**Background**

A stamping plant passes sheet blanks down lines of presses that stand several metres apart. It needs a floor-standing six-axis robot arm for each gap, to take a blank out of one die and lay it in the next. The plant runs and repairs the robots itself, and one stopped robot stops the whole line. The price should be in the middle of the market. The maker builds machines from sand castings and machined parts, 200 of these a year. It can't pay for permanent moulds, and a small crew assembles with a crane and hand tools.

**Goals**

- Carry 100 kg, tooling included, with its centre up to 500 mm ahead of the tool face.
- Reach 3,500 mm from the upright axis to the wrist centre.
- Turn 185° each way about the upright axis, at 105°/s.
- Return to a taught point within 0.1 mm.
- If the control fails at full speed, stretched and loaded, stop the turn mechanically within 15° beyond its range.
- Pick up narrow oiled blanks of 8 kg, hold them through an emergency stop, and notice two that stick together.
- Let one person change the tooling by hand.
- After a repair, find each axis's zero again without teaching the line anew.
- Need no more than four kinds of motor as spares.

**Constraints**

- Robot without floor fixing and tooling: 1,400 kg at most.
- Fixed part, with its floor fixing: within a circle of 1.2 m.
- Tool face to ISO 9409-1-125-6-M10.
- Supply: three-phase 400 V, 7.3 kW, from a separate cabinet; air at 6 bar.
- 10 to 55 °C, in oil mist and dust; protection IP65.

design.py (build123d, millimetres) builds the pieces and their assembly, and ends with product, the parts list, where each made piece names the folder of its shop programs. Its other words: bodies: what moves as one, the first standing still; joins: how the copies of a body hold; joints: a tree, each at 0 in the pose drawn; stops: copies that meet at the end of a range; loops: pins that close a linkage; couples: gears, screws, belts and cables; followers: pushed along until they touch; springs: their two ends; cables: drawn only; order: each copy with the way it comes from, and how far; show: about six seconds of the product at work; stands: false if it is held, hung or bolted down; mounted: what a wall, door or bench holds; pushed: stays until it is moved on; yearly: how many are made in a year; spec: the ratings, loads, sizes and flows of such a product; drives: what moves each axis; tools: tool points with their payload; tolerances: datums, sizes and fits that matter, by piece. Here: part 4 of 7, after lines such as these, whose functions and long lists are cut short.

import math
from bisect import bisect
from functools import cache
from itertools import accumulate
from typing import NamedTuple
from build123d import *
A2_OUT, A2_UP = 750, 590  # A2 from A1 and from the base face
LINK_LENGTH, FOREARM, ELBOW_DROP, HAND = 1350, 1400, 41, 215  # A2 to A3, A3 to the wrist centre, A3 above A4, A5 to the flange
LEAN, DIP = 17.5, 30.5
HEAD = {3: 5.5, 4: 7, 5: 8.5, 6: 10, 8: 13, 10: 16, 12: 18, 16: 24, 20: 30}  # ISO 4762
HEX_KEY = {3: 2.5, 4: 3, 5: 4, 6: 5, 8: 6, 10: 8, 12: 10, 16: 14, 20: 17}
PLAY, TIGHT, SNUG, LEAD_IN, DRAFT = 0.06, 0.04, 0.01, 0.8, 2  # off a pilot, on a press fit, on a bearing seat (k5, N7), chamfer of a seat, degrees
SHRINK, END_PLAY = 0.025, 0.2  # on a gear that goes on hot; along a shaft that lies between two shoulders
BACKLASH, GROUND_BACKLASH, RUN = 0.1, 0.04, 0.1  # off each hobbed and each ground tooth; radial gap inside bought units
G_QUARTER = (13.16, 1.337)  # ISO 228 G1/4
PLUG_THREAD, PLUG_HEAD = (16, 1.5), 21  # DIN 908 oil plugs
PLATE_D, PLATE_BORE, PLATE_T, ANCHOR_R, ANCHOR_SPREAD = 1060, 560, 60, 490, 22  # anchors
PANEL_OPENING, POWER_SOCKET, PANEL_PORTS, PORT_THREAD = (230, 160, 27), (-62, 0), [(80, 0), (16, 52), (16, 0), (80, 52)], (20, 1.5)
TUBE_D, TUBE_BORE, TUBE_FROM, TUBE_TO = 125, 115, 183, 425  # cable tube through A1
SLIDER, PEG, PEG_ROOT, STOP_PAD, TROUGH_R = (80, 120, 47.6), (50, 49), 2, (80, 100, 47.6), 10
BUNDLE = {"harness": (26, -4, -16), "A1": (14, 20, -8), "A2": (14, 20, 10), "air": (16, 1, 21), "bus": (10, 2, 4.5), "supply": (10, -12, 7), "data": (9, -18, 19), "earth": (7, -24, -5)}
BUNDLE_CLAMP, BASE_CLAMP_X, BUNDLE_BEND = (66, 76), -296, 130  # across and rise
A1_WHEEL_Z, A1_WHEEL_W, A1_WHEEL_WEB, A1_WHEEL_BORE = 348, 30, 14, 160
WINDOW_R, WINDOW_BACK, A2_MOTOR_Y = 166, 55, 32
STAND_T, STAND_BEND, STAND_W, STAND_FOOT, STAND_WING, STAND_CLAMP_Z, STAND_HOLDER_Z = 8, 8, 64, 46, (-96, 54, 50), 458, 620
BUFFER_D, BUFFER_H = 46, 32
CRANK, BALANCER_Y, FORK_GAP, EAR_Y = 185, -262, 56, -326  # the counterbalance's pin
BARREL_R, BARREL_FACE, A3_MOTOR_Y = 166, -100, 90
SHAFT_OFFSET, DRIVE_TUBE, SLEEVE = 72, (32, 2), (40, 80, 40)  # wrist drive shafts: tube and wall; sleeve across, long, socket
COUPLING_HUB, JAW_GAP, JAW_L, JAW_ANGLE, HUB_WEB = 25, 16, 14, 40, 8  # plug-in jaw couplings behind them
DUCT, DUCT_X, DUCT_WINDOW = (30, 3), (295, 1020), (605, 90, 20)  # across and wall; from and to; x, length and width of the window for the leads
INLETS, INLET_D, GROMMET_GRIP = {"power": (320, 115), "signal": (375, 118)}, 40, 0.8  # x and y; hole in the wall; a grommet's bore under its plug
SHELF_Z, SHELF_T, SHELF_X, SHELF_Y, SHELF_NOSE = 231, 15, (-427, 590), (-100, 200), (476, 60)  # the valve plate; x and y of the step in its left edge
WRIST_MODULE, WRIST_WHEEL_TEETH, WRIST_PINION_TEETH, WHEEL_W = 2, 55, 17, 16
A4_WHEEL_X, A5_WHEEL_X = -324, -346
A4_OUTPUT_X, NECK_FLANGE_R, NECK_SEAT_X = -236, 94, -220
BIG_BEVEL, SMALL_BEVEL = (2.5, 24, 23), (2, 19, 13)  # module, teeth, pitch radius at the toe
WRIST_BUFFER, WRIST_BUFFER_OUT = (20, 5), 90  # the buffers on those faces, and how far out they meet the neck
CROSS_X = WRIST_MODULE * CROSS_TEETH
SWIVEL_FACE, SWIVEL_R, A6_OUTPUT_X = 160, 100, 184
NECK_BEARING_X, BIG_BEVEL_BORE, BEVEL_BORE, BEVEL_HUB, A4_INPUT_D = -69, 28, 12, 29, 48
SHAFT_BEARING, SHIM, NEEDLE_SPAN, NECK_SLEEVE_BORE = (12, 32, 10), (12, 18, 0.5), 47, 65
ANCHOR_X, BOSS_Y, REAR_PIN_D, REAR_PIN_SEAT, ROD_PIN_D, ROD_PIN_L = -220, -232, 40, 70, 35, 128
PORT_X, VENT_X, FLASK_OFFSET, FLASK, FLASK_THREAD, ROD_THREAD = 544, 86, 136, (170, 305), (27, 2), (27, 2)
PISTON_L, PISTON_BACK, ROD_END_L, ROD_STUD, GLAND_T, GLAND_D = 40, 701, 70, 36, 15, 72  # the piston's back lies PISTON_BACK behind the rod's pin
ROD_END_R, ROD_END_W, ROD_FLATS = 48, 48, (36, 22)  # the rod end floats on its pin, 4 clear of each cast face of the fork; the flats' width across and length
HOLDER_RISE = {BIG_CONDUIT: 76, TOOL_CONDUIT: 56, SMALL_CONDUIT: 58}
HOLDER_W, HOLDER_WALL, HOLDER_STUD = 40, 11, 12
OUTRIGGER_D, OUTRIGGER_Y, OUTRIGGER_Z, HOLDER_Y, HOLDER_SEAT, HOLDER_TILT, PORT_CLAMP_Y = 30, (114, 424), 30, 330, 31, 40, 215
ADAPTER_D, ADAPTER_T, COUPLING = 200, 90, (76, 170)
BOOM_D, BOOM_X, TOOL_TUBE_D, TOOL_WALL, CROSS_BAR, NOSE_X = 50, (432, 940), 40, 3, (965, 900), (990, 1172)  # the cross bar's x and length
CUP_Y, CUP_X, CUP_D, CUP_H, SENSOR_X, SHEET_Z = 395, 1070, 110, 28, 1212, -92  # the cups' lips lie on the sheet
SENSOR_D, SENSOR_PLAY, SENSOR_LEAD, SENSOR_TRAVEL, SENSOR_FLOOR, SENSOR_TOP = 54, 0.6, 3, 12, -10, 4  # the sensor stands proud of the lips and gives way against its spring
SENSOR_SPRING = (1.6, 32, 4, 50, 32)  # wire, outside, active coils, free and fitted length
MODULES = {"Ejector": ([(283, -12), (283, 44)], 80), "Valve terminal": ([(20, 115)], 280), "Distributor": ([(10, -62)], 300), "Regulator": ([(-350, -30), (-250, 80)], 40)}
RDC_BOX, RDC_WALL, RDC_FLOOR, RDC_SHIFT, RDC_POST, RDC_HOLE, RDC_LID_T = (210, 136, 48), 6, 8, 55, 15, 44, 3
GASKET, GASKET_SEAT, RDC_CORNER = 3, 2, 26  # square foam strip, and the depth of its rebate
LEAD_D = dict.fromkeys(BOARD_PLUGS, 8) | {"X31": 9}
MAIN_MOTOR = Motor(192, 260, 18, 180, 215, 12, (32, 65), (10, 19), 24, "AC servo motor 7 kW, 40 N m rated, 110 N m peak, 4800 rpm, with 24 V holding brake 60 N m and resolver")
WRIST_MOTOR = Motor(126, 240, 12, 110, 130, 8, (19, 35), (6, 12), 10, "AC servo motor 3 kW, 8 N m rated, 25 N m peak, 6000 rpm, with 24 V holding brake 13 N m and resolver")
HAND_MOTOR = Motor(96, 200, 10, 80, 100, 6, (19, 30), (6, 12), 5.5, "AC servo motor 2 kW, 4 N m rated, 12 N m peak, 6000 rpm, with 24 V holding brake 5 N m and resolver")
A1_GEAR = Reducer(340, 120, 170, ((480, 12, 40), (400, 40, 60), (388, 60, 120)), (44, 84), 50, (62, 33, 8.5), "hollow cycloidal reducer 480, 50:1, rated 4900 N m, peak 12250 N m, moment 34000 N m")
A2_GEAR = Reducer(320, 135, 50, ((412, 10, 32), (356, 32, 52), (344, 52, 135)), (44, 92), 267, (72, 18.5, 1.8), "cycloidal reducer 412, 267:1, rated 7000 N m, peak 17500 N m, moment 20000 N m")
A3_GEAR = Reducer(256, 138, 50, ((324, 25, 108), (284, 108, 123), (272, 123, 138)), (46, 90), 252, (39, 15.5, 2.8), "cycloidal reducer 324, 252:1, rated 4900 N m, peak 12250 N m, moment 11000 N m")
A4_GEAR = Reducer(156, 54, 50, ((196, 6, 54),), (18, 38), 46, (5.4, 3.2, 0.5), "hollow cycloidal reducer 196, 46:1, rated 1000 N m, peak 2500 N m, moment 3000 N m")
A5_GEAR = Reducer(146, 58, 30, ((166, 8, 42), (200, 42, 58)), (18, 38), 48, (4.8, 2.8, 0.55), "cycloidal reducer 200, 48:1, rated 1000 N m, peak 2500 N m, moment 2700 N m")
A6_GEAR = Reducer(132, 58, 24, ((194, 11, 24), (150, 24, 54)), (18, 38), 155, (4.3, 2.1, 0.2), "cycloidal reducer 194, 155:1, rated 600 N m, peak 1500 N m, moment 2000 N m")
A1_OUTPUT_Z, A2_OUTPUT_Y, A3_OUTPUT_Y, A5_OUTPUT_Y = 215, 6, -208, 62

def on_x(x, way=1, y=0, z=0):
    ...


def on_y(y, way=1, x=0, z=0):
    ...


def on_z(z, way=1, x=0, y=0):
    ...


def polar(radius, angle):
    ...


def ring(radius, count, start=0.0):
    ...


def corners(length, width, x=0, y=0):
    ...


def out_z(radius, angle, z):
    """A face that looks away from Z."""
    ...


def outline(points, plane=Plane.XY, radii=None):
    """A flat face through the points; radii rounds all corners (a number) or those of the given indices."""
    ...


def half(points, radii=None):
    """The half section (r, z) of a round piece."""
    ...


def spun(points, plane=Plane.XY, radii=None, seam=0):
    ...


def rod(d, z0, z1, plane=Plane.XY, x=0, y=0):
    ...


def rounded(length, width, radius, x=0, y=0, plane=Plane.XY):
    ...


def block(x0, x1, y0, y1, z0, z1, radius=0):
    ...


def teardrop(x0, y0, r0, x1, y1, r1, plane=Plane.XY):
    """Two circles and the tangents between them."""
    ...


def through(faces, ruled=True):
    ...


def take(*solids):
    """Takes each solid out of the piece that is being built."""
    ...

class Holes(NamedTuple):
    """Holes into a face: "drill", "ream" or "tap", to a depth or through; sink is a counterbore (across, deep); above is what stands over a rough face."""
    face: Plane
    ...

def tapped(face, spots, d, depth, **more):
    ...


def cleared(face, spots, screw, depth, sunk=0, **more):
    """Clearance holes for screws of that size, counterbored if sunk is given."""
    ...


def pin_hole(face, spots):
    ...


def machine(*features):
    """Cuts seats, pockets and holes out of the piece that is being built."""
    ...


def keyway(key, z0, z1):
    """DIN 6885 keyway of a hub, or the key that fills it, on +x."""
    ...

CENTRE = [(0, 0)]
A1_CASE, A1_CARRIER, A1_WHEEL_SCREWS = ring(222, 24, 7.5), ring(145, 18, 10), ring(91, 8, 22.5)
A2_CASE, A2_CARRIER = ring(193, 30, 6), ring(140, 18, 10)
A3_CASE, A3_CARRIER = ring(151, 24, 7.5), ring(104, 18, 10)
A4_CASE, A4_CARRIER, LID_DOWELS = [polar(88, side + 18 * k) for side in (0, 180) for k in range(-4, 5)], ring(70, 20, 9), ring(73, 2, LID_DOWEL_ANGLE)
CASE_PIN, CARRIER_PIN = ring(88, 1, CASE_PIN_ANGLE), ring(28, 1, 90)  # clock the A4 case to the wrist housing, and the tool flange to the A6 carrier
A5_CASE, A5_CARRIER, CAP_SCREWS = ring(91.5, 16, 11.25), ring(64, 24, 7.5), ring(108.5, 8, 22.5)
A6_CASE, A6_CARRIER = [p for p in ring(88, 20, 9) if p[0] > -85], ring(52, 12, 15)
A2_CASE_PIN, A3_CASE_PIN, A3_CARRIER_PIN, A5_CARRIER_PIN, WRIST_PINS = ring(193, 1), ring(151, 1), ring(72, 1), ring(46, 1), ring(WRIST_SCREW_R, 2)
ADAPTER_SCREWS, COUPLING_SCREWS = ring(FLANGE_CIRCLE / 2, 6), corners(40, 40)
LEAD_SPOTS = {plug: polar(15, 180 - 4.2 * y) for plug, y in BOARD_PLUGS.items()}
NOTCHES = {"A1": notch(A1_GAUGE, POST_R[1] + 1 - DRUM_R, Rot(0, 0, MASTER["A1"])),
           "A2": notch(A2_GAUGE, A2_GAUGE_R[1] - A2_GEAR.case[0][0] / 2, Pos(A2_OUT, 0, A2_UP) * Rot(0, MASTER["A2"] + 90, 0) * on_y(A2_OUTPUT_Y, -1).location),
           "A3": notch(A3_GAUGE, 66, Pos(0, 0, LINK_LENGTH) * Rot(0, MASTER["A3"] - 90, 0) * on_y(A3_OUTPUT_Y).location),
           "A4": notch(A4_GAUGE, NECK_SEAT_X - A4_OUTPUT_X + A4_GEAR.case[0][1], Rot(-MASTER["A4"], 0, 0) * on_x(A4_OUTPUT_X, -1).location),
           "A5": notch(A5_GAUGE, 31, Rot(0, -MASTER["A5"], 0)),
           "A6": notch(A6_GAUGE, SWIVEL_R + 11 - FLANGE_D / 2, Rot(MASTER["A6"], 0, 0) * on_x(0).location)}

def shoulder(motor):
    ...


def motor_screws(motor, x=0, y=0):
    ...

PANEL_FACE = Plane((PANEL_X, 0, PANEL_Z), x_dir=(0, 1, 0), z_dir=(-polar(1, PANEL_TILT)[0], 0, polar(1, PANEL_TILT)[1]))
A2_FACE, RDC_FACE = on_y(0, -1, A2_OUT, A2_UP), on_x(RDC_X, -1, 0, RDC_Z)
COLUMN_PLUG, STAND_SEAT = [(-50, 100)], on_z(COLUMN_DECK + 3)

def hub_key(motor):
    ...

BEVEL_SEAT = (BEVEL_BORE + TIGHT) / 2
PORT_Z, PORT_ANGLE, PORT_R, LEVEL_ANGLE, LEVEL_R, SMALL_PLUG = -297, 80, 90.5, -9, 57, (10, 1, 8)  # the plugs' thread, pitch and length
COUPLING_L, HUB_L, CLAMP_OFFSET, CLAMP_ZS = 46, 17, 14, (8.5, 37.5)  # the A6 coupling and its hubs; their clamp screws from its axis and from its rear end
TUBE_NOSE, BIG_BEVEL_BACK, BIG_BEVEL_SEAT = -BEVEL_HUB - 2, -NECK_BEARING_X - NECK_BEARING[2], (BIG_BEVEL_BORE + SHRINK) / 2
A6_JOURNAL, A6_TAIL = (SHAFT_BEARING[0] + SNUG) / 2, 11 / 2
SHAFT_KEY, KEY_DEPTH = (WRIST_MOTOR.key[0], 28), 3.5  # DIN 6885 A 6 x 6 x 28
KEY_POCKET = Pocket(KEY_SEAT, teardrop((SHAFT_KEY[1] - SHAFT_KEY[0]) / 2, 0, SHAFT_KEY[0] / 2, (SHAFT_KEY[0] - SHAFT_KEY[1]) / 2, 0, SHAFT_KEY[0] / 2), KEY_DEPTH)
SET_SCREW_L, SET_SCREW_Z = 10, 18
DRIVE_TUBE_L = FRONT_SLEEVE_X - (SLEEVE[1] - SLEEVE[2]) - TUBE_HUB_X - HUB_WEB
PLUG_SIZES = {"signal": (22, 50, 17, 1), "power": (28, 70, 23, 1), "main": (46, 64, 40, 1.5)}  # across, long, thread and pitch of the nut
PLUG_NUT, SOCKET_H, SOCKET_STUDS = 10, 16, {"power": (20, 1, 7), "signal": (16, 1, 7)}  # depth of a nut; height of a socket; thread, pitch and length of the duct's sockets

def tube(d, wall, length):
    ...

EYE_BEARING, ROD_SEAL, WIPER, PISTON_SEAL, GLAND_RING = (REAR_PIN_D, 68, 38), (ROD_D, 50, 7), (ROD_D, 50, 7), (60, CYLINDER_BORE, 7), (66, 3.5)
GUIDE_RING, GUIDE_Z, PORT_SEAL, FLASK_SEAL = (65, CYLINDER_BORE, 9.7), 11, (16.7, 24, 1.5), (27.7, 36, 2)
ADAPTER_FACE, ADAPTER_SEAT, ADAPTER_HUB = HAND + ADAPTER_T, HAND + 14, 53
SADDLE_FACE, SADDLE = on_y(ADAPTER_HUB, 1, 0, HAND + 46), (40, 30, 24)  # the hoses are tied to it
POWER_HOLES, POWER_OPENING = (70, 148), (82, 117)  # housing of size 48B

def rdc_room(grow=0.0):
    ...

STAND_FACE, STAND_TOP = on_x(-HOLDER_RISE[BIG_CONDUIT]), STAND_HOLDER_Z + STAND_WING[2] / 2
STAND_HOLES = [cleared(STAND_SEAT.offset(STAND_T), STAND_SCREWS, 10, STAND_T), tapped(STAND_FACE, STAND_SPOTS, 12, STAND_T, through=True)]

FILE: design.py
def make_cable_stand():
    x, z, t, (y0, y1, high) = STAND_FACE.origin.X, STAND_SEAT.origin.Z, STAND_T, STAND_WING
    with BuildPart() as stand:
        extrude(outline([(x, z), (x, STAND_TOP), (x - t, STAND_TOP), (x - t, z + t), (x - STAND_FOOT, z + t), (x - STAND_FOOT, z)], Plane.XZ, {0: STAND_BEND + t, 3: STAND_BEND}), STAND_W / 2, both=True)
        add(block(x - t, x, y0, y1, STAND_TOP - high, STAND_TOP))
        machine(*STAND_HOLES)
    return stand.part


# ================================================================ bought pieces
NUT_H, LUG_T, LUG_WIRE = 6.8, 2, (30, 0, 8.5)


def prism(across, sides, z0, z1, plane=Plane.XY):
    return Solid.extrude(outline(ring(across / 2 / math.cos(math.pi / sides), sides), plane.offset(z0)), plane.z_dir * (z1 - z0))


def bought(*solids, less=(), holes=()):
    with BuildPart() as piece:
        add(list(solids))
        if less:
            add(list(less), mode=Mode.SUBTRACT)
        machine(*holes)
    return piece.part


def shank(d, length, top=0):
    return spun([(0, -length), (d / 2, -length, 0.6), (d / 2, top), (0, top)])


@cache
def make_cap_screw(d, length):
    """ISO 4762."""
    return bought(spun([(0, -length), (d / 2, -length, min(0.6, d / 8)), (d / 2, 0), (HEAD[d] / 2, 0), (HEAD[d] / 2, d, d / 10), (0, d)]), less=[prism(HEX_KEY[d], 6, 0.45 * d, d + 1)])


def make_foundation_bolt():
    """ISO 4017 M24."""
    return bought(shank(24, 65), prism(36, 6, 0, 15) & spun([(0, 0), (21, 0, 2.5), (21, 15, 3), (0, 15)]))


def make_washer():
    return bought(spun([(12.5, 0), (22, 0), (22, 4), (12.5, 4)]))


def make_anchor():
    return bought(shank(20, PLATE_T, 28), rod(37, 0, 3), prism(30, 6, 3, 19))


def make_dowel(d, length):
    return bought(spun([(0, 0), (d / 2, 0, d / 10), (d / 2, length, d / 10), (0, length)]))


def make_diamond_pin(d, length, seat):
    """Its shank is pressed in as deep as the seat, and its lands lie on y."""
    lands = outline([(u * d, v * d) for u, v in ((0.125, -0.55), (0.35, 0), (0.125, 0.55), (-0.125, 0.55), (-0.35, 0), (-0.125, -0.55))], on_z(seat))
    return bought(make_dowel(d, length) & Solid.extrude(lands, (0, 0, length)), make_dowel(d + min(TIGHT, d / 250), length) & rod(d + 2, 0, seat))


def make_set_screw():
    """ISO 4026 M5."""
    return bought(shank(5, SET_SCREW_L), less=[prism(2.5, 6, -2, 1)])


def make_nut():
    """ISO 4032 M8."""
    return bought(prism(13, 6, 0, NUT_H) & spun([(4, 0), (7.6, 0, 0.9), (7.6, NUT_H, 0.9), (4, NUT_H)]))


def make_earth_lug():
    """The wire leaves along x."""
    return bought(rod(16, 0, LUG_T), block(0, 13, -4, 4, 0, LUG_T), block(9, 13, -4, 4, 0, LUG_WIRE[2]), rod(8.5, 10, LUG_WIRE[0], on_x(0, 1, 0, LUG_WIRE[2])), less=[rod(8.4, -1, 3)])


def make_bore_circlip(groove_d, _, thick, width, lug, gap):
    """Sprung into its groove; the gap lies on -y."""
    r = groove_d / 2
    with BuildPart() as clip:
        with BuildSketch():
            Circle(r)
            with Locations((0, -0.2 * width)):
                Circle(r - 0.8 * width, mode=Mode.SUBTRACT)
            with Locations((0, -r)):
                Rectangle(gap + 1.8 * lug, 2.2 * lug)
                Rectangle(gap, 4 * lug, mode=Mode.SUBTRACT)
            Circle(r, mode=Mode.INTERSECT)
            with Locations(*((side * (gap / 2 + 0.45 * lug), 0.7 * lug - r) for side in (-1, 1))):
                Circle(0.2 * lug, mode=Mode.SUBTRACT)
        extrude(amount=thick)
    return clip.part


def make_shaft_circlip(groove_d, _, thick, width, lug, gap):
    """Sprung into its groove; the gap lies on -y."""
    r = groove_d / 2
    with BuildPart() as clip:
        with BuildSketch():
            with Locations((0, 0.2 * width)):
                Circle(r + 0.8 * width)
            with Locations((0, -r)):
                RectangleRounded(gap + 1.8 * lug, 1.8 * lug, 1)
                Rectangle(gap, 4 * lug, mode=Mode.SUBTRACT)
            Circle(r, mode=Mode.SUBTRACT)
            with Locations(*((side * (gap / 2 + 0.45 * lug), -r - 0.4 * lug) for side in (-1, 1))):
                Circle(0.25 * lug, mode=Mode.SUBTRACT)
        extrude(amount=thick)
    return clip.part


def make_flat_ring(d, outside, thick):
    return tube(outside, (outside - d) / 2, thick)


def make_lock_nut():
    """ISO 7040 M12."""
    return bought(prism(18, 6, 0, 10.8) & spun([(6, 0), (10.4, 0, 1.2), (10.4, 10.8, 1.2), (6, 10.8)]), spun([(6, 10.8), (8.5, 10.8), (8.5, 14.4, 1.2), (6, 14.4)]))


def make_tube_plug():
    bore = TOOL_TUBE_D - 2 * TOOL_WALL
    return bought(spun([(0, 0), (bore / 2 - 2, 0), (bore / 2 - 2, -14), (bore / 2 + 0.3, -14, 1), (bore / 2 + 0.3, 0), (TOOL_TUBE_D / 2, 0), (TOOL_TUBE_D / 2, 4, 1.5), (0, 4)]))


def make_oil_plug():
    """DIN 908 M16 x 1.5."""
    return bought(shank(PLUG_THREAD[0], 12), rod(PLUG_HEAD, 0, 3), less=[prism(8, 6, -4.5, 4)])


def make_small_plug():
    """DIN 906 M10 x 1."""
    return bought(shank(SMALL_PLUG[0], SMALL_PLUG[2]), less=[prism(5, 6, -4, 1)])


def make_buffer():
    return bought(shank(10, 15), spun([(0, 0), (BUFFER_D / 2, 0), (BUFFER_D / 2, BUFFER_H), (0, BUFFER_H)], radii={2: 5}))


def make_wrist_buffer():
    return bought(shank(6, 9), spun([(0, 0), (WRIST_BUFFER[0] / 2, 0), (WRIST_BUFFER[0] / 2, WRIST_BUFFER[1]), (0, WRIST_BUFFER[1])], radii={2: 2}))


def make_stop_pad():
    return bought(block(-STOP_PAD[0] / 2, STOP_PAD[0] / 2, -STOP_PAD[1] / 2, STOP_PAD[1] / 2, 0, STOP_PAD[2], TROUGH_R))


def make_key():
    return bought(Solid.extrude(KEY_POCKET.shape, (0, 0, SHAFT_KEY[0])))


def make_standoff():
    return bought(shank(3, 6), prism(5.5, 6, 0, RDC_POST), holes=[tapped(on_z(RDC_POST), CENTRE, 3, 7)])


def make_outer_ring(d, outside, width):
    ball, track = 0.3 * (outside - d), (outside + d) / 4
    return bought(spun([(track + 0.32 * ball, 0), (outside / 2, 0, 0.3), (outside / 2, width, 0.3), (track + 0.32 * ball, width)]), less=[Solid.make_torus(track, ball / 2 + 0.03, on_z(width / 2))])


def make_inner_ring(d, outside, width):
    """With its row of balls."""
    ball, track = 0.3 * (outside - d), (outside + d) / 4
    return bought(spun([(d / 2, 0, 0.3), (track - 0.32 * ball, 0), (track - 0.32 * ball, width), (d / 2, width, 0.3)]), Solid.make_torus(track, ball / 2, on_z(width / 2)))


def make_bush(d, outside, width):
    return bought(spun([(d / 2 + 0.015, 0, 0.3), ((outside + TIGHT) / 2, 0, 0.5), ((outside + TIGHT) / 2, width, 0.5), (d / 2 + 0.015, width, 0.3)]))


def make_guide_ring():
    """Slit, so that it springs into its groove."""
    d, outside, width = GUIDE_RING
    return bought(spun([(d / 2, 0), (outside / 2 - 0.02, 0, 0.3), (outside / 2 - 0.02, width, 0.3), (d / 2, width)]), less=[block(0, outside, -1, 1, -1, width + 1)])


def make_shaft_seal(d, outside, width):
    """The lip faces the oil at +z."""
    r, h = d / 2, (outside - d) / 2
    return bought(spun([(r + 0.2 * width, 0), (r + h, 0, 0.5), (r + h, width, 0.5), (r + 0.75 * h, width), (r + 0.75 * h, 0.3 * width), (r + 0.32 * width, 0.3 * width), (r + 0.36 * width, 0.95 * width), (r + 0.23 * width, 0.95 * width), (r, 0.72 * width)]))


def make_rod_wiper():
    """Its rim is 0.3 over its seat, as sold."""
    return make_shaft_seal(WIPER[0], WIPER[1] + 0.3, WIPER[2])

def make_cup_seal(d, outside, width):
    """The lips face the pressure at +z."""
    r, w = d / 2, (outside - d) / 2
    return bought(spun([(r + 0.07 * w, 0), (r + 0.93 * w, 0), (r + w, 0.82 * width), (r + 0.88 * w, width), (r + 0.7 * w, width), (r + 0.5 * w, 0.55 * width), (r + 0.3 * w, width), (r + 0.12 * w, width), (r, 0.82 * width)]))


def make_o_ring(d, cord):
    return bought(Solid.make_torus((d + cord) / 2, cord / 2))


def split_grommet(hole, deep, leads):
    """Each lead is (diameter, x, y); it is laid in through a slit, plug and all."""
    r = hole / 2 + 0.3
    return bought(spun([(0, -deep), (r, -deep, 1), (r, 0), (r + 4, 0), (r + 4, 2, 1), (0, 2)]), less=[rod(d, -deep - 1, 3, x=x, y=y) for d, x, y in leads])


def make_grommet(kind):
    """Seals on the sleeve of an inlet plug, which stretches it."""
    return split_grommet(INLET_D, 6, [(PLUG_SIZES[kind][0] - GROMMET_GRIP, 0, 0)])


def make_duct_guard():
    _, long, wide = DUCT_WINDOW
    ring_of = lambda grow, z0, z1: block(-long / 2 - grow, long / 2 + grow, -wide / 2 - grow, wide / 2 + grow, z0, z1, 8 + grow)
    return bought(ring_of(0.2, -DUCT[1], 0), ring_of(2, 0, 1.5), less=[ring_of(-1.5, -DUCT[1] - 1, 2)])


def make_box_grommet():
    return split_grommet(RDC_HOLE, RDC_FLOOR - 0.5, [(LEAD_D[plug], *spot) for plug, spot in LEAD_SPOTS.items()])


def make_box_gasket():
    """As thick as it is before the lid goes on."""
    return bought(Solid.extrude(Face(rdc_room(GASKET).outer_wire(), [rdc_room().outer_wire()]), (0, 0, GASKET)))


def make_edge_guard():
    inner, outer = TUBE_BORE / 2, TUBE_D / 2
    return bought(spun([(inner - 1, -8), (inner + 0.5, -8), (inner + 0.5, 0), (outer - 0.5, 0), (outer - 0.5, -8), (outer + 2, -8), (outer + 2, 4), (inner - 1, 4)], radii={6: 3.5, 7: 3.5}))


def bevel_gear(module, teeth, toe, back, front):
    """A mitre gear with its apex at the origin and one tooth on +x; back and front are the section's points behind the heel and before the toe."""
    r, pitch = module * teeth / 2, math.radians(45)
    base = math.asin(math.sin(pitch) * math.cos(math.radians(20)))
    tip, root = (pitch + math.atan(depth * module * math.sin(pitch) / r) for depth in (1.2, -1.25))
    involute = lambda cone: math.acos(math.cos(cone) / math.cos(base)) / math.sin(base) - math.acos(math.tan(base) / math.tan(cone)) if cone > base else 0
    width = lambda cone: (math.pi * module / 2 - BACKLASH) / (2 * r) + involute(pitch) - involute(cone)
    low = max(base, root)

    def gap(z):
        """Between two teeth, where it crosses the height z."""
        point = lambda cone, side: Vector(z * math.tan(cone), 0, z).rotate(Axis.Z, side * math.degrees(math.pi / teeth - width(cone)))
        rise, fall = ([point(cone, side) for cone in (low, low + 0.4 * (tip - low), tip)] for side in (-1, 1))
        floor = [fall[0], *([point(root, 1), point(root, -1)] if root < base else []), rise[0]]
        return Face(Wire([Edge.make_three_point_arc(*rise), Edge.make_line(rise[-1], fall[-1]), Edge.make_three_point_arc(*fall), *Wire.make_polygon(floor, close=False).edges()]))

    crown = polar(module, -45)
    with BuildPart() as gear:
        revolve(half([*front, (toe * (1 + crown[0] / r), toe * (1 + crown[1] / r)), (r + crown[0], r + crown[1]), *back]), Axis.Z)
        with PolarLocations(0, teeth, 180 / teeth):
            add(through([gap(toe - 2 * module), gap(r + 2 * module)]), mode=Mode.SUBTRACT)
    return gear.part


def make_big_bevel():
    bore, back = BIG_BEVEL_BORE / 2, BIG_BEVEL_BACK - SHIM[2]
    return bevel_gear(*BIG_BEVEL, [(26, 34), (20, 38), (20, back), (bore, back, 0.5)], [(bore, -TUBE_NOSE), (19, -TUBE_NOSE), (20, 26)])


def make_small_bevel():
    return bevel_gear(*SMALL_BEVEL, [(16, 22), (11.5, 24), (11.5, BEVEL_HUB), (BEVEL_BORE / 2, BEVEL_HUB, 0.5)], [(BEVEL_BORE / 2, 15), (11, 15)])


def make_drive_tube():
    """Carbon fibre of 130 GPa along the tube: between pinned ends it whirls at 6,400 rpm, two fifths above the motors' 4,450 rpm."""
    return tube(*DRIVE_TUBE, DRIVE_TUBE_L)


def make_coupling():
    """The motor's shaft enters at z = 0."""
    deep, bore, clamps = HAND_MOTOR.shaft[1] - 5, A6_TAIL, [on_x(0, 1, -CLAMP_OFFSET, z) for z in CLAMP_ZS]
    return bought(spun([(HAND_MOTOR.shaft[0] / 2, 0, 0.5), (20, 0, 1), (20, HUB_L), (19, HUB_L), (19, COUPLING_L - HUB_L), (20, COUPLING_L - HUB_L), (20, COUPLING_L, 1), (bore, COUPLING_L, 0.5), (bore, deep), (HAND_MOTOR.shaft[0] / 2, deep)]),
                  less=[keyway(hub_key(HAND_MOTOR), -1, deep), *(rod(HEAD[5] + 0.5, 10, 21, clamp) for clamp in clamps), *(prism(HEX_KEY[5], 6, 7, 11, clamp) for clamp in clamps)])


def sector(r0, r1, z0, z1, middle, angle):
    return Solid.revolve(half([(r0, z0), (r1, z0), (r1, z1), (r0, z1)]), angle, Axis.Z).moved(Rot(0, 0, middle - angle / 2))


def jaws(z0, z1, start):
    return [sector(13.2, SLEEVE[0] / 2, z0, z1, start + 120 * k, JAW_ANGLE) for k in range(3)]


def make_motor_hub():
    """The motor's shaft enters at z = 0."""
    bore, clamp = WRIST_MOTOR.shaft[0] / 2, on_x(0, 1, -CLAMP_OFFSET, COUPLING_HUB / 2)
    return bought(spun([(bore, 0, 0.5), (SLEEVE[0] / 2, 0, 1), (SLEEVE[0] / 2, COUPLING_HUB), (bore, COUPLING_HUB)], seam=60), *jaws(COUPLING_HUB, COUPLING_HUB + JAW_L, 0),
                  less=[keyway(hub_key(WRIST_MOTOR), -1, COUPLING_HUB + 1), rod(HEAD[5] + 0.5, 10, 21, clamp), prism(HEX_KEY[5], 6, 7, 11, clamp)])


def make_spider():
    """Its legs are a little thicker than the gaps between the jaws; z = 0 is the motor hub's face."""
    z0, z1 = JAW_GAP - JAW_L, JAW_L
    return bought(spun([(10, z0), (13, z0), (13, z1), (10, z1)]), *(sector(12, SLEEVE[0] / 2, z0, z1, 30 + 60 * k, 60.6 - JAW_ANGLE) for k in range(6)))


def make_tube_hub():
    """Its jaws point to -z."""
    socket, length = DRIVE_TUBE[0] / 2 + 0.05, HUB_WEB + SLEEVE[2]
    return bought(spun([(0, 0), (SLEEVE[0] / 2, 0), (SLEEVE[0] / 2, length, 0.5), (socket, length, 0.5), (socket, HUB_WEB), (0, HUB_WEB)]), *jaws(-JAW_L, 0, 60))


# ---------------------------------------------------------------- motors
def motor_rooms(m):
    """Radius, from and to of the rooms for the magnets, the brake and the resolver."""
    return (0.27 * m.square, m.flange + 14, 0.66 * m.length), (0.36 * m.square, 0.7 * m.length, 0.79 * m.length), (0.2 * m.square, 0.91 * m.length, 0.97 * m.length)


def receptacle(m, side):
    """Where the power lead (1) and the resolver lead (-1) plug in; the A6 motor, inside the forearm, has them on its rear face."""
    return on_z(m.length + SOCKET_H, 1, side * 0.18 * m.square) if m is HAND_MOTOR else on_x(m.square / 2 + SOCKET_H, 1, side * 0.18 * m.square, 0.83 * m.length)


def plug_kind(m, side):
    """Power and resolver plugs differ in thread and insert, so that they can't be swapped."""
    return "signal" if side < 0 else "main" if m is MAIN_MOTOR else "power"


INLET_SLEEVE, MAIN_LEG = (60, 80), (35, 75)  # an inlet plug's nut and whole length; height and length of the angled plug's leg


def make_plug(kind, sleeve=18, length=0):
    """Its origin is on the socket's face; the main motors' is angled, and its lead leaves along -y."""
    d, long, thread, _ = PLUG_SIZES[kind]
    body, top, nut = d / 2 - d // 10, (length or long) - PLUG_NUT, sleeve - PLUG_NUT
    leg = [spun([(0, 0), (body - 2, 0), (body - 2, MAIN_LEG[1], 3), (0, MAIN_LEG[1])], on_y(0, -1, 0, MAIN_LEG[0]))] if kind == "main" else []
    return bought(spun([(0, 0), (thread / 2, 0), (thread / 2, -PLUG_NUT, 0.5), (d / 2, -PLUG_NUT, 0.5), (d / 2, nut, 0.5), (body, nut), (body, top, 2), (0, top)]), *leg)


def make_duct_socket(kind):
    return bought(shank(*SOCKET_STUDS[kind][::2]), prism(PLUG_SIZES[kind][2] + 1, 6, 0, 4, Plane.XY), rod(PLUG_SIZES[kind][2], 4, SOCKET_H))


@cache
def make_motor_stator(m):
    half_square, notch, at_screw = m.square / 2, HEAD[m.screw] / 2 + 2.5, polar(m.circle / 2, 45)[0]
    with BuildPart() as stator:
        add(block(-half_square, half_square, -half_square, half_square, 0, 0.72 * m.length) & rod(m.circle + 2.9 * m.screw, 0, m.length))
        with PolarLocations(0, 4):
            add(block(at_screw - notch, m.square, at_screw - notch, m.square, m.flange, m.length, notch - 1), mode=Mode.SUBTRACT)
        add(spun([(0, -3.5), (m.pilot / 2 - PLAY / 2, -3.5, 0.5), (m.pilot / 2 - PLAY / 2, 0.5 * m.length), (0.36 * m.square, 0.5 * m.length), (0.36 * m.square, m.length, 4), (0, m.length)]))
        add(prism(m.square - 16, 8, 0.5 * m.length, 0.92 * m.length).moved(Rot(0, 0, 22.5)))  # brake housing
        take(*(prism(m.screw / 2, 6, -4, 1, on_z(m.length, 1, *spot)) for spot in ring(0.3 * m.square, 4, 45)))  # screws of the resolver's cover
        add([rod(PLUG_SIZES[plug_kind(m, side)][2], -0.3 * m.square, 0, receptacle(m, side)) for side in (1, -1)])
        take(rod(m.shaft[0] * 1.25 + 2 * RUN, -4, 0.97 * m.length), *(rod(2 * r, z0, z1) for r, z0, z1 in motor_rooms(m)))
        machine(cleared(on_z(m.flange), motor_screws(m), m.screw, m.flange))
    return stator.part


@cache
def make_motor_rotor(m):
    (r, z0, z1), (d, length) = motor_rooms(m)[0], m.shaft
    return bought(spun([(0, -length), (d / 2, -length, 1), (d / 2, -shoulder(m)), (0.625 * d, -shoulder(m)), (0.625 * d, z0 + RUN), (r - 0.7, z0 + RUN), (r - 0.7, z1 - RUN), (0.625 * d, z1 - RUN), (0.625 * d, 0.96 * m.length), (0, 0.96 * m.length)]),
                  keyway((m.key[0] - 0.02, m.key[1]), 3 - length, -shoulder(m) - 3))


def motor_insert(m, room):
    r, z0, z1 = motor_rooms(m)[room]
    return bought(spun([(0.625 * m.shaft[0] + 0.5, z0), (r, z0), (r, z1), (0.625 * m.shaft[0] + 0.5, z1)]))


def make_motor_brake(m):
    return motor_insert(m, 1)


def make_motor_resolver(m):
    return motor_insert(m, 2)


# ---------------------------------------------------------------- reducers
OUTPUT = on_z(0, -1)
CARRIER_HOLES = {A1_GEAR: tapped(OUTPUT, A1_CARRIER, 16, 30), A2_GEAR: tapped(OUTPUT, A2_CARRIER, 16, 30), A3_GEAR: tapped(OUTPUT, A3_CARRIER, 16, 30),
                 A4_GEAR: tapped(OUTPUT, A4_CARRIER, 8, 18), A5_GEAR: cleared(OUTPUT, A5_CARRIER, 8, A5_GEAR.length), A6_GEAR: tapped(OUTPUT, A6_CARRIER, 10, 21)}
CASE_HOLES = {g: cleared(on_z(g.case[step][2]), spots, screw, g.case[step][2] - g.case[step][1])
              for g, step, spots, screw in ((A1_GEAR, 0, A1_CASE, 16), (A2_GEAR, 0, A2_CASE, 12), (A3_GEAR, 0, A3_CASE, 12), (A5_GEAR, 1, A5_CASE, 8), (A6_GEAR, 0, A6_CASE, 8))}
CASE_HOLES[A4_GEAR] = tapped(on_z(A4_GEAR.length), A4_CASE, 8, 21)  # eighteen M8 at 19 kN carry 3,000 N m by friction of 0.1, against A4's peak of 2,500 N m
CARRIER_PINS = {A3_GEAR: [pin_hole(OUTPUT, A3_CARRIER_PIN)], A5_GEAR: [pin_hole(OUTPUT, A5_CARRIER_PIN)], A6_GEAR: [Holes(OUTPUT, CARRIER_PIN, 8, 12, "ream")]}
# A case that carries a mastering notch is pinned to its link, so that the zero holds when it is refitted.
CASE_MARKS = {A2_GEAR: [NOTCHES["A2"], pin_hole(on_z(A2_GEAR.case[0][2]), A2_CASE_PIN)], A3_GEAR: [NOTCHES["A3"], pin_hole(on_z(A3_GEAR.case[0][2]), A3_CASE_PIN)],
              A4_GEAR: [NOTCHES["A4"], Holes(on_z(A4_GEAR.length), [(x, -y) for x, y in CASE_PIN], 6, 9, "ream")]}
# Oil ways from a spot face to the gearing, between the case's screws: A1's drain, and A3's filler and drain
OIL_PORTS = {A1_GEAR: [out_z(A1_GEAR.case[0][0] / 2 - 1, 120, 26)], A3_GEAR: [out_z(A3_GEAR.case[0][0] / 2 - 1, angle, 80) for angle in (-120, 60)]}
CASE_PORTS = {g: [tapped(face, CENTRE, PLUG_THREAD[0], 14, pitch=PLUG_THREAD[1]) for face in faces] for g, faces in OIL_PORTS.items()}
END_COVER, A3_WAIST = {A2_GEAR: 1, A3_GEAR: 5, A5_GEAR: 9}, 16  # room between carrier and cover; A3's cover seals on its input
COVER_OPENINGS = {A2_GEAR: (ring(118, 6), 80), A5_GEAR: (A5_CARRIER, HEAD[8] + 1)}  # windows for the oil in the link arm's foot; ways for the carrier's screws
A1_INPUT_TOP = A1_WHEEL_Z - A1_OUTPUT_Z
A1_INPUT_HOLES = tapped(on_z(A1_INPUT_TOP), A1_WHEEL_SCREWS, 8, A1_INPUT_TOP - A1_GEAR.length - 1, through=True)


def disc_steps(g, gap):
    r, high, wide = g.carrier / 2 - PLAY / 2 + gap, round(g.carrier / 42), round(g.length / 6)
    return [point for z in g.discs for point in ((r, z - gap), (r + high, z - gap), (r + high, z + wide + gap), (r, z + wide + gap))]


def collar(g, gap):
    r, z0, z1 = g.bore / 2 - RUN + gap, round(0.45 * g.length) - gap, round(0.6 * g.length) + gap
    return [(r, z0), (r + 5, z0), (r + 5, z1), (r, z1)]


def make_reducer_carrier(g):
    r, floor = g.carrier / 2 - PLAY / 2, [(g.bore / 2, 9), (0, 9), (0, 0)] if g is A6_GEAR else [(g.bore / 2, 0)]
    return bought(spun([(r, 0, 0.5), *disc_steps(g, 0), (r, g.length, 0.5), (g.bore / 2, g.length), *collar(g, RUN)[::-1], *floor]),
                  holes=[CARRIER_HOLES[g], *CARRIER_PINS.get(g, [])])


def make_reducer_case(g):
    r, steps = g.carrier / 2 - PLAY / 2 + RUN, [(d / 2 - PLAY / 2, z) for d, *ends in g.case for z in ends]
    lid, eye = g.length + END_COVER.get(g, 0), A3_WAIST / 2 + RUN if g is A3_GEAR else 0
    end = [(r + 7, g.length), (r + 7, lid + 4, 1), (eye, lid + 4), (eye, lid), (r, lid)] if g in END_COVER else [(r, steps[-1][1])]
    access = [Holes(on_z(lid + 4), *COVER_OPENINGS[g], 4, through=True)] if g in COVER_OPENINGS else []
    ways = [cut for face in OIL_PORTS.get(g, []) for cut in (rod(PLUG_HEAD + 1, 0, 3, face), rod(10, r - steps[0][0], 0, face))]
    return bought(spun([(r, steps[0][1]), (*steps[0], 0.5), *steps[1:-1], (*steps[-1], 0.5), *end, *disc_steps(g, RUN)[::-1]]), less=ways,
                  holes=[CASE_HOLES[g], *access, *CASE_MARKS.get(g, []), *CASE_PORTS.get(g, [])])


def make_a1_input():
    g, r = A1_GEAR, A1_GEAR.bore / 2 - RUN
    return bought(spun([(TUBE_D / 2 + 5, 20), (r, 20), *collar(g, 0), (r, g.length + 1), (102, g.length + 1), (102, A1_INPUT_TOP), (A1_WHEEL_BORE / 2 - PLAY / 2, A1_INPUT_TOP), (A1_WHEEL_BORE / 2 - PLAY / 2, A1_INPUT_TOP + 6, 0.5), (TUBE_D / 2 + 5, A1_INPUT_TOP + 6)]),
                  holes=[A1_INPUT_HOLES])


def make_a2_input():
    g, r, socket = A2_GEAR, A2_GEAR.bore / 2 - RUN, MAIN_MOTOR.shaft[1] - A2_MOTOR_Y + A2_OUTPUT_Y + 2
    return bought(spun([(MAIN_MOTOR.shaft[0] / 2, 8, 1), (r, 8), *collar(g, 0), (r, g.length), (0, g.length), (0, socket), (MAIN_MOTOR.shaft[0] / 2, socket)]), less=[keyway(hub_key(MAIN_MOTOR), 0, socket)])


def make_a3_input():
    g, r, top = A3_GEAR, A3_GEAR.bore / 2 - RUN, A3_MOTOR_Y - A3_OUTPUT_Y - shoulder(MAIN_MOTOR)
    return bought(spun([(0, 10), (r, 10), *collar(g, 0), (r, g.length + 1), (A3_WAIST / 2, g.length + 4), (A3_WAIST / 2, top - 72), (r, top - 57), (r, top), (MAIN_MOTOR.shaft[0] / 2, top, 1), (MAIN_MOTOR.shaft[0] / 2, top - 57), (0, top - 57)]),
                  less=[keyway(hub_key(MAIN_MOTOR), top - 57, top + 1)])


def make_a4_input():
    g, r, end = A4_GEAR, A4_GEAR.bore / 2 - RUN, A4_OUTPUT_X - A4_WHEEL_X
    return bought(spun([(19, 4), (r, 4), *collar(g, 0), (r, end - WHEEL_W), ((A4_INPUT_D + SHRINK) / 2, end - WHEEL_W), ((A4_INPUT_D + SHRINK) / 2, end, 0.5), (19, end)]))


def make_a5_input():
    g, r, seat = A5_GEAR, A5_GEAR.bore / 2 - RUN, BIG_BEVEL_BACK - A5_OUTPUT_Y
    return bought(spun([(0, -TUBE_NOSE - A5_OUTPUT_Y), (BIG_BEVEL_SEAT, -TUBE_NOSE - A5_OUTPUT_Y, 0.5), (BIG_BEVEL_SEAT, seat), (18, seat), (18, -1), (r, -1), *collar(g, 0), (r, g.length + END_COVER[g] - 1), (0, g.length + END_COVER[g] - 1)]))


def make_a6_input():
    g, r, apex = A6_GEAR, A6_GEAR.bore / 2 - RUN, A6_OUTPUT_X - CROSS_X
    return bought(spun([(0, 10), (r, 10), *collar(g, 0), (r, apex - BEVEL_HUB - SHIM[2]), (BEVEL_SEAT, apex - BEVEL_HUB - SHIM[2]), (BEVEL_SEAT, apex - 13, 0.5), (0, apex - 13)]))


# ---------------------------------------------------------------- counterbalance
def make_rod_end():
    """With a grease nipple on its underside."""
    return bought(spun([(0, -16), (ROD_END_R, -16, 3), (ROD_END_R, 16, 3), (0, 16)], on_y(0)), rod(46, -ROD_END_W / 2, ROD_END_W / 2, on_y(0)), prism(41, 6, -ROD_END_L, -38, on_x(0)),
                  shank(ROD_THREAD[0], ROD_STUD).moved(on_x(-ROD_END_L).location), rod(7, ROD_END_R - 2, ROD_END_R + 10, on_z(0, -1)), less=[rod(ROD_PIN_D, -40, 40, on_y(0))])


def make_bursting_disc():
    return bought(shank(PLUG_THREAD[0], 12), prism(22, 6, 0, 9), less=[rod(8, 1, 10), rod(8, -13, 0.5)])


def make_breather():
    return bought(shank(G_QUARTER[0], 8), prism(16, 6, 0, 5), spun([(0, 5), (6.5, 5), (5, 22, 1), (0, 22)]), less=[rod(7, -9, 19)])


def make_accumulator():
    r, length = FLASK[0] / 2, FLASK[1]
    return bought(shank(FLASK_THREAD[0], FLASK_THREAD[0]), prism(46, 6, 0, 20), spun([(0, 16), (r, 16), (r, length - 10), (0, length - 10)], radii={1: 70, 2: 70}), prism(24, 6, length - 14, length + 8),
                  less=[rod(10, -30, 30), spun([(0, 28), (r - 12, 28), (r - 12, length - 22), (0, length - 22)], radii={1: 58, 2: 58})])


def make_gauge():
    return bought(shank(PLUG_THREAD[0], 12), prism(22, 6, 0, 16), spun([(0, 16), (31.5, 16, 3), (31.5, 44, 1), (29, 44), (29, 42), (0, 42)]))


def make_filling_valve():
    return bought(shank(PLUG_THREAD[0], 12), prism(22, 6, 0, 10), spun([(0, 10), (7, 10), (7, 18), (10, 18), (10, 36, 2), (0, 36)]))


# ---------------------------------------------------------------- connectors, holders and valves
def make_power_socket():
    """Size 48B housing."""
    return bought(block(-45, 45, -82.5, 82.5, 0, 5, 4), block(-44, 44, -66, 66, 5, 39, 4), block(-39, 39, -56, 56, -28, 0, 3), rod(10, -52, 52, on_x(0, 1, 0, 22)),
                  less=[block(-40, 40, -60, 60, 30, 40, 3)], holes=[cleared(on_z(5), corners(*POWER_HOLES), 6, 5)])


def make_round_socket(d, high):
    return bought(shank(PORT_THREAD[0], 14), prism(25, 6, 0, 6), rod(d, 6, high), less=[rod(d - 4, 16, high + 1)])


def make_air_coupling():
    return bought(shank(PORT_THREAD[0], 14), rod(16, -34, -13), prism(27, 6, 0, 10), spun([(0, 10), (10, 10), (10, 18), (12.5, 18), (12.5, 40, 2), (0, 40)]), less=[rod(10, -35, 41)])


def hinged_ring(d, rise, *openings):
    """What it holds runs along x."""
    r = d / 2 + HOLDER_WALL
    return bought(shank(12, HOLDER_STUD), rod(36, 0, rise - r + 8), spun([(0, -HOLDER_W / 2), (r, -HOLDER_W / 2, 2), (r, -6), (r - 2, -6), (r - 2, 6), (r, 6), (r, HOLDER_W / 2, 2), (0, HOLDER_W / 2)], on_x(0, 1, 0, rise)),
                  block(-14, 14, -r - 7, -r + 8, rise - 16, rise + 16, 3), rod(13, -16, 16, on_x(0, 1, r, rise)), less=[rod(across, -30, 30, on_x(0, 1, -y, rise + x)) for across, x, y in openings])


@cache
def make_holder(d):
    return hinged_ring(d, HOLDER_RISE[d], (d + 0.4, 0, 0))


def make_bundle_clamp():
    """Its slit rubber insert grips each lead by itself."""
    return hinged_ring(*BUNDLE_CLAMP, *BUNDLE.values())


def module_holes(name):
    return tapped(OUTPUT, [(side * MODULES[name][1] / 2, 0) for side in (-1, 1)], 6, 13)


def make_ejector():
    return bought(block(-56, 62, -26, 26, 0, 92, 3), block(-62, 72, -27, 27, 0, 16, 3), block(40, 70, -24, 24, 70, 92, 2), *(rod(14, 0, 72, on_x(0, 1, y, 26)) for y in (-13, 13)), *(rod(10, 0, 74, on_x(0, 1, y, 82)) for y in (-14, 0, 14)),
                  rod(14, -66, 0, on_x(0, 1, 0, 50)),
                  less=[rod(16, 56, 63, on_x(0, 1, 0, 52))], holes=[module_holes("Ejector")])


def make_ejector_head():
    return bought(block(-56, 62, -26, 26, 92, 146, 5), less=[block(-30, 10, -27, -25, 108, 130), block(-30, 10, 25, 27, 108, 130), block(-40, 30, -18, 18, 145, 147, 2)])


VALVE_XS, VALVE_FLOOR, VALVE_TOP, FITTING_TOP = range(-135, 136, 30), 40, 80, 108
SUPPLY_PORTS, SUPPLY_TOP = [(-159, 20), (-159, -20), (159, 20)], 62  # the terminal's supply from both ends, and its pilot air


def make_valve_terminal():
    return bought(block(-170, 170, -70, 70, 0, VALVE_FLOOR, 5), *(block(x - 13, x + 13, -64, 50, VALVE_FLOOR, VALVE_TOP, 3) for x in VALVE_XS), *(block(x - 10, x + 10, -58, -22, VALVE_TOP, VALVE_TOP + 22, 3) for x in VALVE_XS),
                  *(rod(30, 0, 100, on_y(0, -1, x, 22)) for x in (-150, 150)), *(rod(14, VALVE_FLOOR, SUPPLY_TOP, x=x, y=y) for x, y in SUPPLY_PORTS), holes=[module_holes("Valve terminal")])


def make_valve_fittings():
    ports = [on_z(VALVE_TOP, 1, x, y) for x in VALVE_XS for y in (2, 30)]
    return bought(block(-150, 150, -10, 44, VALVE_TOP, VALVE_TOP + 5, 3), *(prism(14, 6, 5, 15, port) for port in ports), *(rod(11, 15, FITTING_TOP - VALVE_TOP, port) for port in ports))


SWITCH_PORT, GAUGE_PORT = (tapped(face, CENTRE, G_QUARTER[0], 12, pitch=G_QUARTER[1]) for face in (on_z(46, 1, 150), on_y(-31, -1, 0, 40)))


def make_distributor():
    ports = [on_y(0, -1, x, 24) for x in range(-135, 136, 45)]
    return bought(block(-180, 180, -20, 20, 0, 46, 2), *(prism(22, 6, 20, 27, port) for port in ports), *(rod(17, 27, 38, port) for port in ports), *(rod(14, 46, 70, x=x) for x in (-150, -100, -50, 0, 50)),
                  less=[rod(10, 28, 39, port) for port in ports], holes=[module_holes("Distributor"), SWITCH_PORT])


def make_pressure_switch():
    return bought(shank(G_QUARTER[0], 10), prism(22, 6, 0, 8), block(-35, 35, -20, 20, 8, 72, 4), less=[block(-23, 23, -14, 14, 71, 73, 2)])


def make_regulator():
    return bought(block(-31, 31, -31, 31, 0, 66, 6), spun([(0, 66), (26, 66), (20, 76), (22, 76), (22, 98, 3), (0, 98)]), rod(18, -48, 48, on_x(0, 1, 0, 34)), holes=[module_holes("Regulator"), GAUGE_PORT])


def make_regulator_gauge():
    return bought(shank(G_QUARTER[0], 10), prism(14, 4, 0, 9), spun([(0, 9), (21, 9, 2), (21, 31, 1), (19, 31), (19, 29), (0, 29)]))


JUNCTION_HOLES = tapped(on_z(0), corners(130, 70), 6, 13)


def make_junction_box():
    return bought(block(-85, 85, -58, 40, -175, 0, 8), block(-85, 85, 41, 58, -175, 0, 8), block(-80, 80, 30, 50, -170, -5), *(prism(22, 6, 84, 104, on_x(0, 1, -20, z)) for z in (-50, -95, -140)), holes=[JUNCTION_HOLES])


# ---------------------------------------------------------------- modular boom tooling, in the flange's axes
COUPLING_END = ADAPTER_FACE + COUPLING[1]
COUPLING_HOLES, HOLDER_CLAMP_HOLE = tapped(on_x(ADAPTER_FACE, -1), COUPLING_SCREWS, 8, 19), tapped(on_x(HOLDER_SEAT), CENTRE, 12, 15, through=True)
LUG_BEHIND = Plane((0, 0, 0), x_dir=(-1, 0, 0), z_dir=(0, 1, 0))


def tube_clamp(d, length, plane):
    """A slit sleeve with its lug and screw, about the plane's z."""
    lug = block(d / 2, d / 2 + 22, -11, 11, -length / 2 + 4, length / 2 - 4, 4).moved(plane.location)
    return [spun([(0, -length / 2), (d / 2 + 9, -length / 2, 2), (d / 2 + 9, length / 2, 2), (0, length / 2)], plane), lug, rod(12, -17, 17, on_y(0, 1, d / 2 + 14)).moved(plane.location)]

def make_quick_coupling():
    side = COUPLING[0] / 2
    body = [Solid.extrude(rounded(2 * r, 2 * r, 5, plane=on_x(x0)), (x1 - x0, 0, 0)) for r, x0, x1 in ((side, ADAPTER_FACE, COUPLING_END - 58), (side - 8, COUPLING_END - 58, COUPLING_END - 54), (side - 3, COUPLING_END - 54, COUPLING_END))]
    blocks = [block(x0, x1, -30, 30, side - 10, side + 46, 3) for x0, x1 in ((COUPLING_END - 112, COUPLING_END - 60), (COUPLING_END - 58, COUPLING_END - 28))]
    ports = [rod(15, COUPLING_END - 134, COUPLING_END - 6, on_x(0, 1, y, side + 30)) for y in (-18, 0, 18)]
    return bought(*body, *blocks, *ports, rod(BOOM_D + 8, COUPLING_END - 1, COUPLING_END + 22, on_x(0)), *(rod(13, -side - 3, side + 3, on_y(0, 1, x, -24)) for x in (COUPLING_END - 38, COUPLING_END - 16)),
                  less=[rod(BOOM_D, BOOM_X[0], COUPLING_END + 23, on_x(0))], holes=[COUPLING_HOLES])


def make_coupling_lever():
    side, hub = COUPLING[0] / 2, ADAPTER_FACE + 42
    return bought(rod(36, side, side + 22, on_y(0, -1, hub)), Solid.extrude(teardrop(hub + 50, 4, 22, hub, 0, 14, on_y(-side, -1)), (0, -6, 0)), rod(9, 0, 120, Plane((hub, -side - 14, 0), z_dir=(6, 0, 4))),
                  rod(9, -5, 70, Plane((hub + 100, -side - 14, 66), z_dir=(5, 3, 7))))


def make_coupling_plug():
    return bought(block(COUPLING_END - 104, COUPLING_END - 62, -20, 20, -COUPLING[0] / 2 - 34, -COUPLING[0] / 2, 4))


def make_hose_saddle():
    """Its origin is on the adapter's hub."""
    wide, long, high = SADDLE
    return bought(block(-wide / 2, wide / 2, -long / 2, long / 2, -3, high, 3), less=[rod(2 * ADAPTER_HUB, -long, long, on_y(0, 1, 0, -ADAPTER_HUB)), *(block(x - 3, x + 3, -long, long, high - 8, high - 5) for x in (-12, 12))],
                  holes=[cleared(on_z(high), CENTRE, 6, high + 1)])


def make_holder_clamp():
    """Its origin is on the outrigger's axis."""
    return bought(*tube_clamp(OUTRIGGER_D, 50, LUG_BEHIND), block(0, HOLDER_SEAT, -22, 22, -22, 22, 4), less=[rod(OUTRIGGER_D, -40, 40, on_y(0))], holes=[HOLDER_CLAMP_HOLE])


def make_port_clamp():
    """Its origin is on the outrigger's axis; it carries a capped air coupling for other tools."""
    return bought(*tube_clamp(OUTRIGGER_D, 40, Plane((0, 0, 0), x_dir=(0, 0, 1), z_dir=(0, 1, 0))), block(-12, 12, -17, 17, -100, 0, 3), rod(22, 0, 46, on_x(0, 1, 0, -80)), less=[rod(OUTRIGGER_D, -30, 30, on_y(0))])


def make_cross_clamp():
    """Joins the boom, the nose tube and the cross bar; its origin is where their axes cross."""
    along = Plane((0, 0, 0), x_dir=(0, 0, 1), z_dir=(1, 0, 0))
    return bought(*tube_clamp(BOOM_D, 150, along), *tube_clamp(TOOL_TUBE_D, 110, Plane((0, 0, 0), x_dir=(0, 0, -1), z_dir=(0, 1, 0))),
                  less=[rod(BOOM_D, -80, BOOM_X[1] - CROSS_BAR[0], on_x(0)), rod(TOOL_TUBE_D, NOSE_X[0] - CROSS_BAR[0], 80, on_x(0)), rod(TOOL_TUBE_D, -60, 60, on_y(0))])


CUP_REACH, CUP_Z = CUP_X - CROSS_BAR[0], SHEET_Z + CUP_H
CUP_THREAD = tapped(on_z(CUP_Z, -1, CUP_REACH), CENTRE, G_QUARTER[0], 12, pitch=G_QUARTER[1])


def make_cup_arm():
    """Its origin is on the cross bar's axis."""
    return bought(*tube_clamp(TOOL_TUBE_D, 40, LUG_BEHIND), rod(25, 10, CUP_REACH, on_x(0, 1, 0, -14)), spun([(0, -20), (22, -20, 3), (22, 20, 3), (0, 20)], on_y(0, 1, CUP_REACH - 34, -14)),
                  prism(24, 6, CUP_Z, 4, on_z(0, 1, CUP_REACH)), rod(16, CUP_REACH, CUP_REACH + 44, on_x(0, 1, 0, -14)),
                  less=[rod(TOOL_TUBE_D, -30, 30, on_y(0)), rod(6, CUP_Z, -11, x=CUP_REACH), rod(6, CUP_REACH - 3, CUP_REACH + 45, on_x(0, 1, 0, -14))], holes=[CUP_THREAD])


def make_cup_fitting():
    return bought(prism(17, 6, -6, 0), rod(G_QUARTER[0], 0, 9.5), spun([(0, -15), (6, -15), (6, -14), (7, -10.5), (6, -10.5), (6, -6), (0, -6)]), less=[rod(6, -16, 10)])


def make_suction_cup():
    return bought(spun([(6, -6), (12, -6), (16, -10), (CUP_D / 2 - 14, -16), (CUP_D / 2, 1 - CUP_H), (CUP_D / 2, -CUP_H), (CUP_D / 2 - 14, -21.5), (6, -21.5), (6, -14), (7, -10.5), (6, -10.5)]))


def make_sensor_holder():
    """Its origin is on the sensor's axis, level with the nose tube."""
    back = NOSE_X[1] - SENSOR_X
    return bought(*tube_clamp(TOOL_TUBE_D, 44, Plane((back - 16, 0, 0), x_dir=(0, 0, -1), z_dir=(1, 0, 0))), spun([(0, -32), (24, -32, 3), (24, 32, 3), (0, 32)], on_y(0, 1, back + 2, -22)),
                  block(-34, 34, -34, 34, -80, SENSOR_TOP, 10), less=[rod(TOOL_TUBE_D, back - 50, back, on_x(0)), rod(SENSOR_D + SENSOR_PLAY, -81, SENSOR_FLOOR), rod(12.3, SENSOR_FLOOR - 1, SENSOR_TOP + 1)])


SPRING_SEAT, STEM_TOP = SENSOR_FLOOR - SENSOR_SPRING[4], 24


def make_sheet_sensor():
    """Its stem takes the nut on which it hangs, and its collar ends its travel."""
    face, collar_top = SHEET_Z - SENSOR_LEAD, SENSOR_FLOOR - SENSOR_TRAVEL
    return bought(spun([(0, face), (SENSOR_D / 2, face, 1.5), (SENSOR_D / 2, SPRING_SEAT, 1), (13.5, SPRING_SEAT), (13.5, collar_top, 1), (6, collar_top), (6, STEM_TOP, 1), (0, STEM_TOP)]))


# ================================================================ where each copy lies
BASE = Rot(0, 0, -90) * Pos(0, 0, PLATE_T)
FLOOR = BASE * Pos(0, 0, -PLATE_T)
LINK = BASE * Pos(A2_OUT, 0, A2_UP) * Rot(0, -LEAN, 0)
ELBOW = LINK * Pos(0, 0, LINK_LENGTH) * Rot(0, LEAN + DIP, 0)
ARM = ELBOW * Pos(0, 0, -ELBOW_DROP)
WRIST = ARM * Pos(FOREARM, 0, 0)
SWIVEL = WRIST * Rot(0, -DIP, 0)
ALONG = on_x(0).location  # turns a round piece's z onto a link's x
CRANK_PIN = (A2_OUT - polar(CRANK, LEAN)[0] - ANCHOR_X, -polar(CRANK, LEAN)[1])
BALANCER_L = math.hypot(*CRANK_PIN)
BALANCER = BASE * Pos(ANCHOR_X, BALANCER_Y, A2_UP) * Rot(0, -math.degrees(math.atan2(CRANK_PIN[1], CRANK_PIN[0])), 0)
PANEL, RDC = BASE * PANEL_FACE.location, BASE * RDC_FACE.location * Rot(0, 0, 90) * Pos(RDC_SHIFT, 0, 0)
SHELF, UNDER_SHELF = ARM * Pos(0, 0, SHELF_Z + SHELF_T), ARM * Pos(0, 0, SHELF_Z)
ARM_HOLDER_HEADING, FLIP = 55, Rot(180, 0, 0)
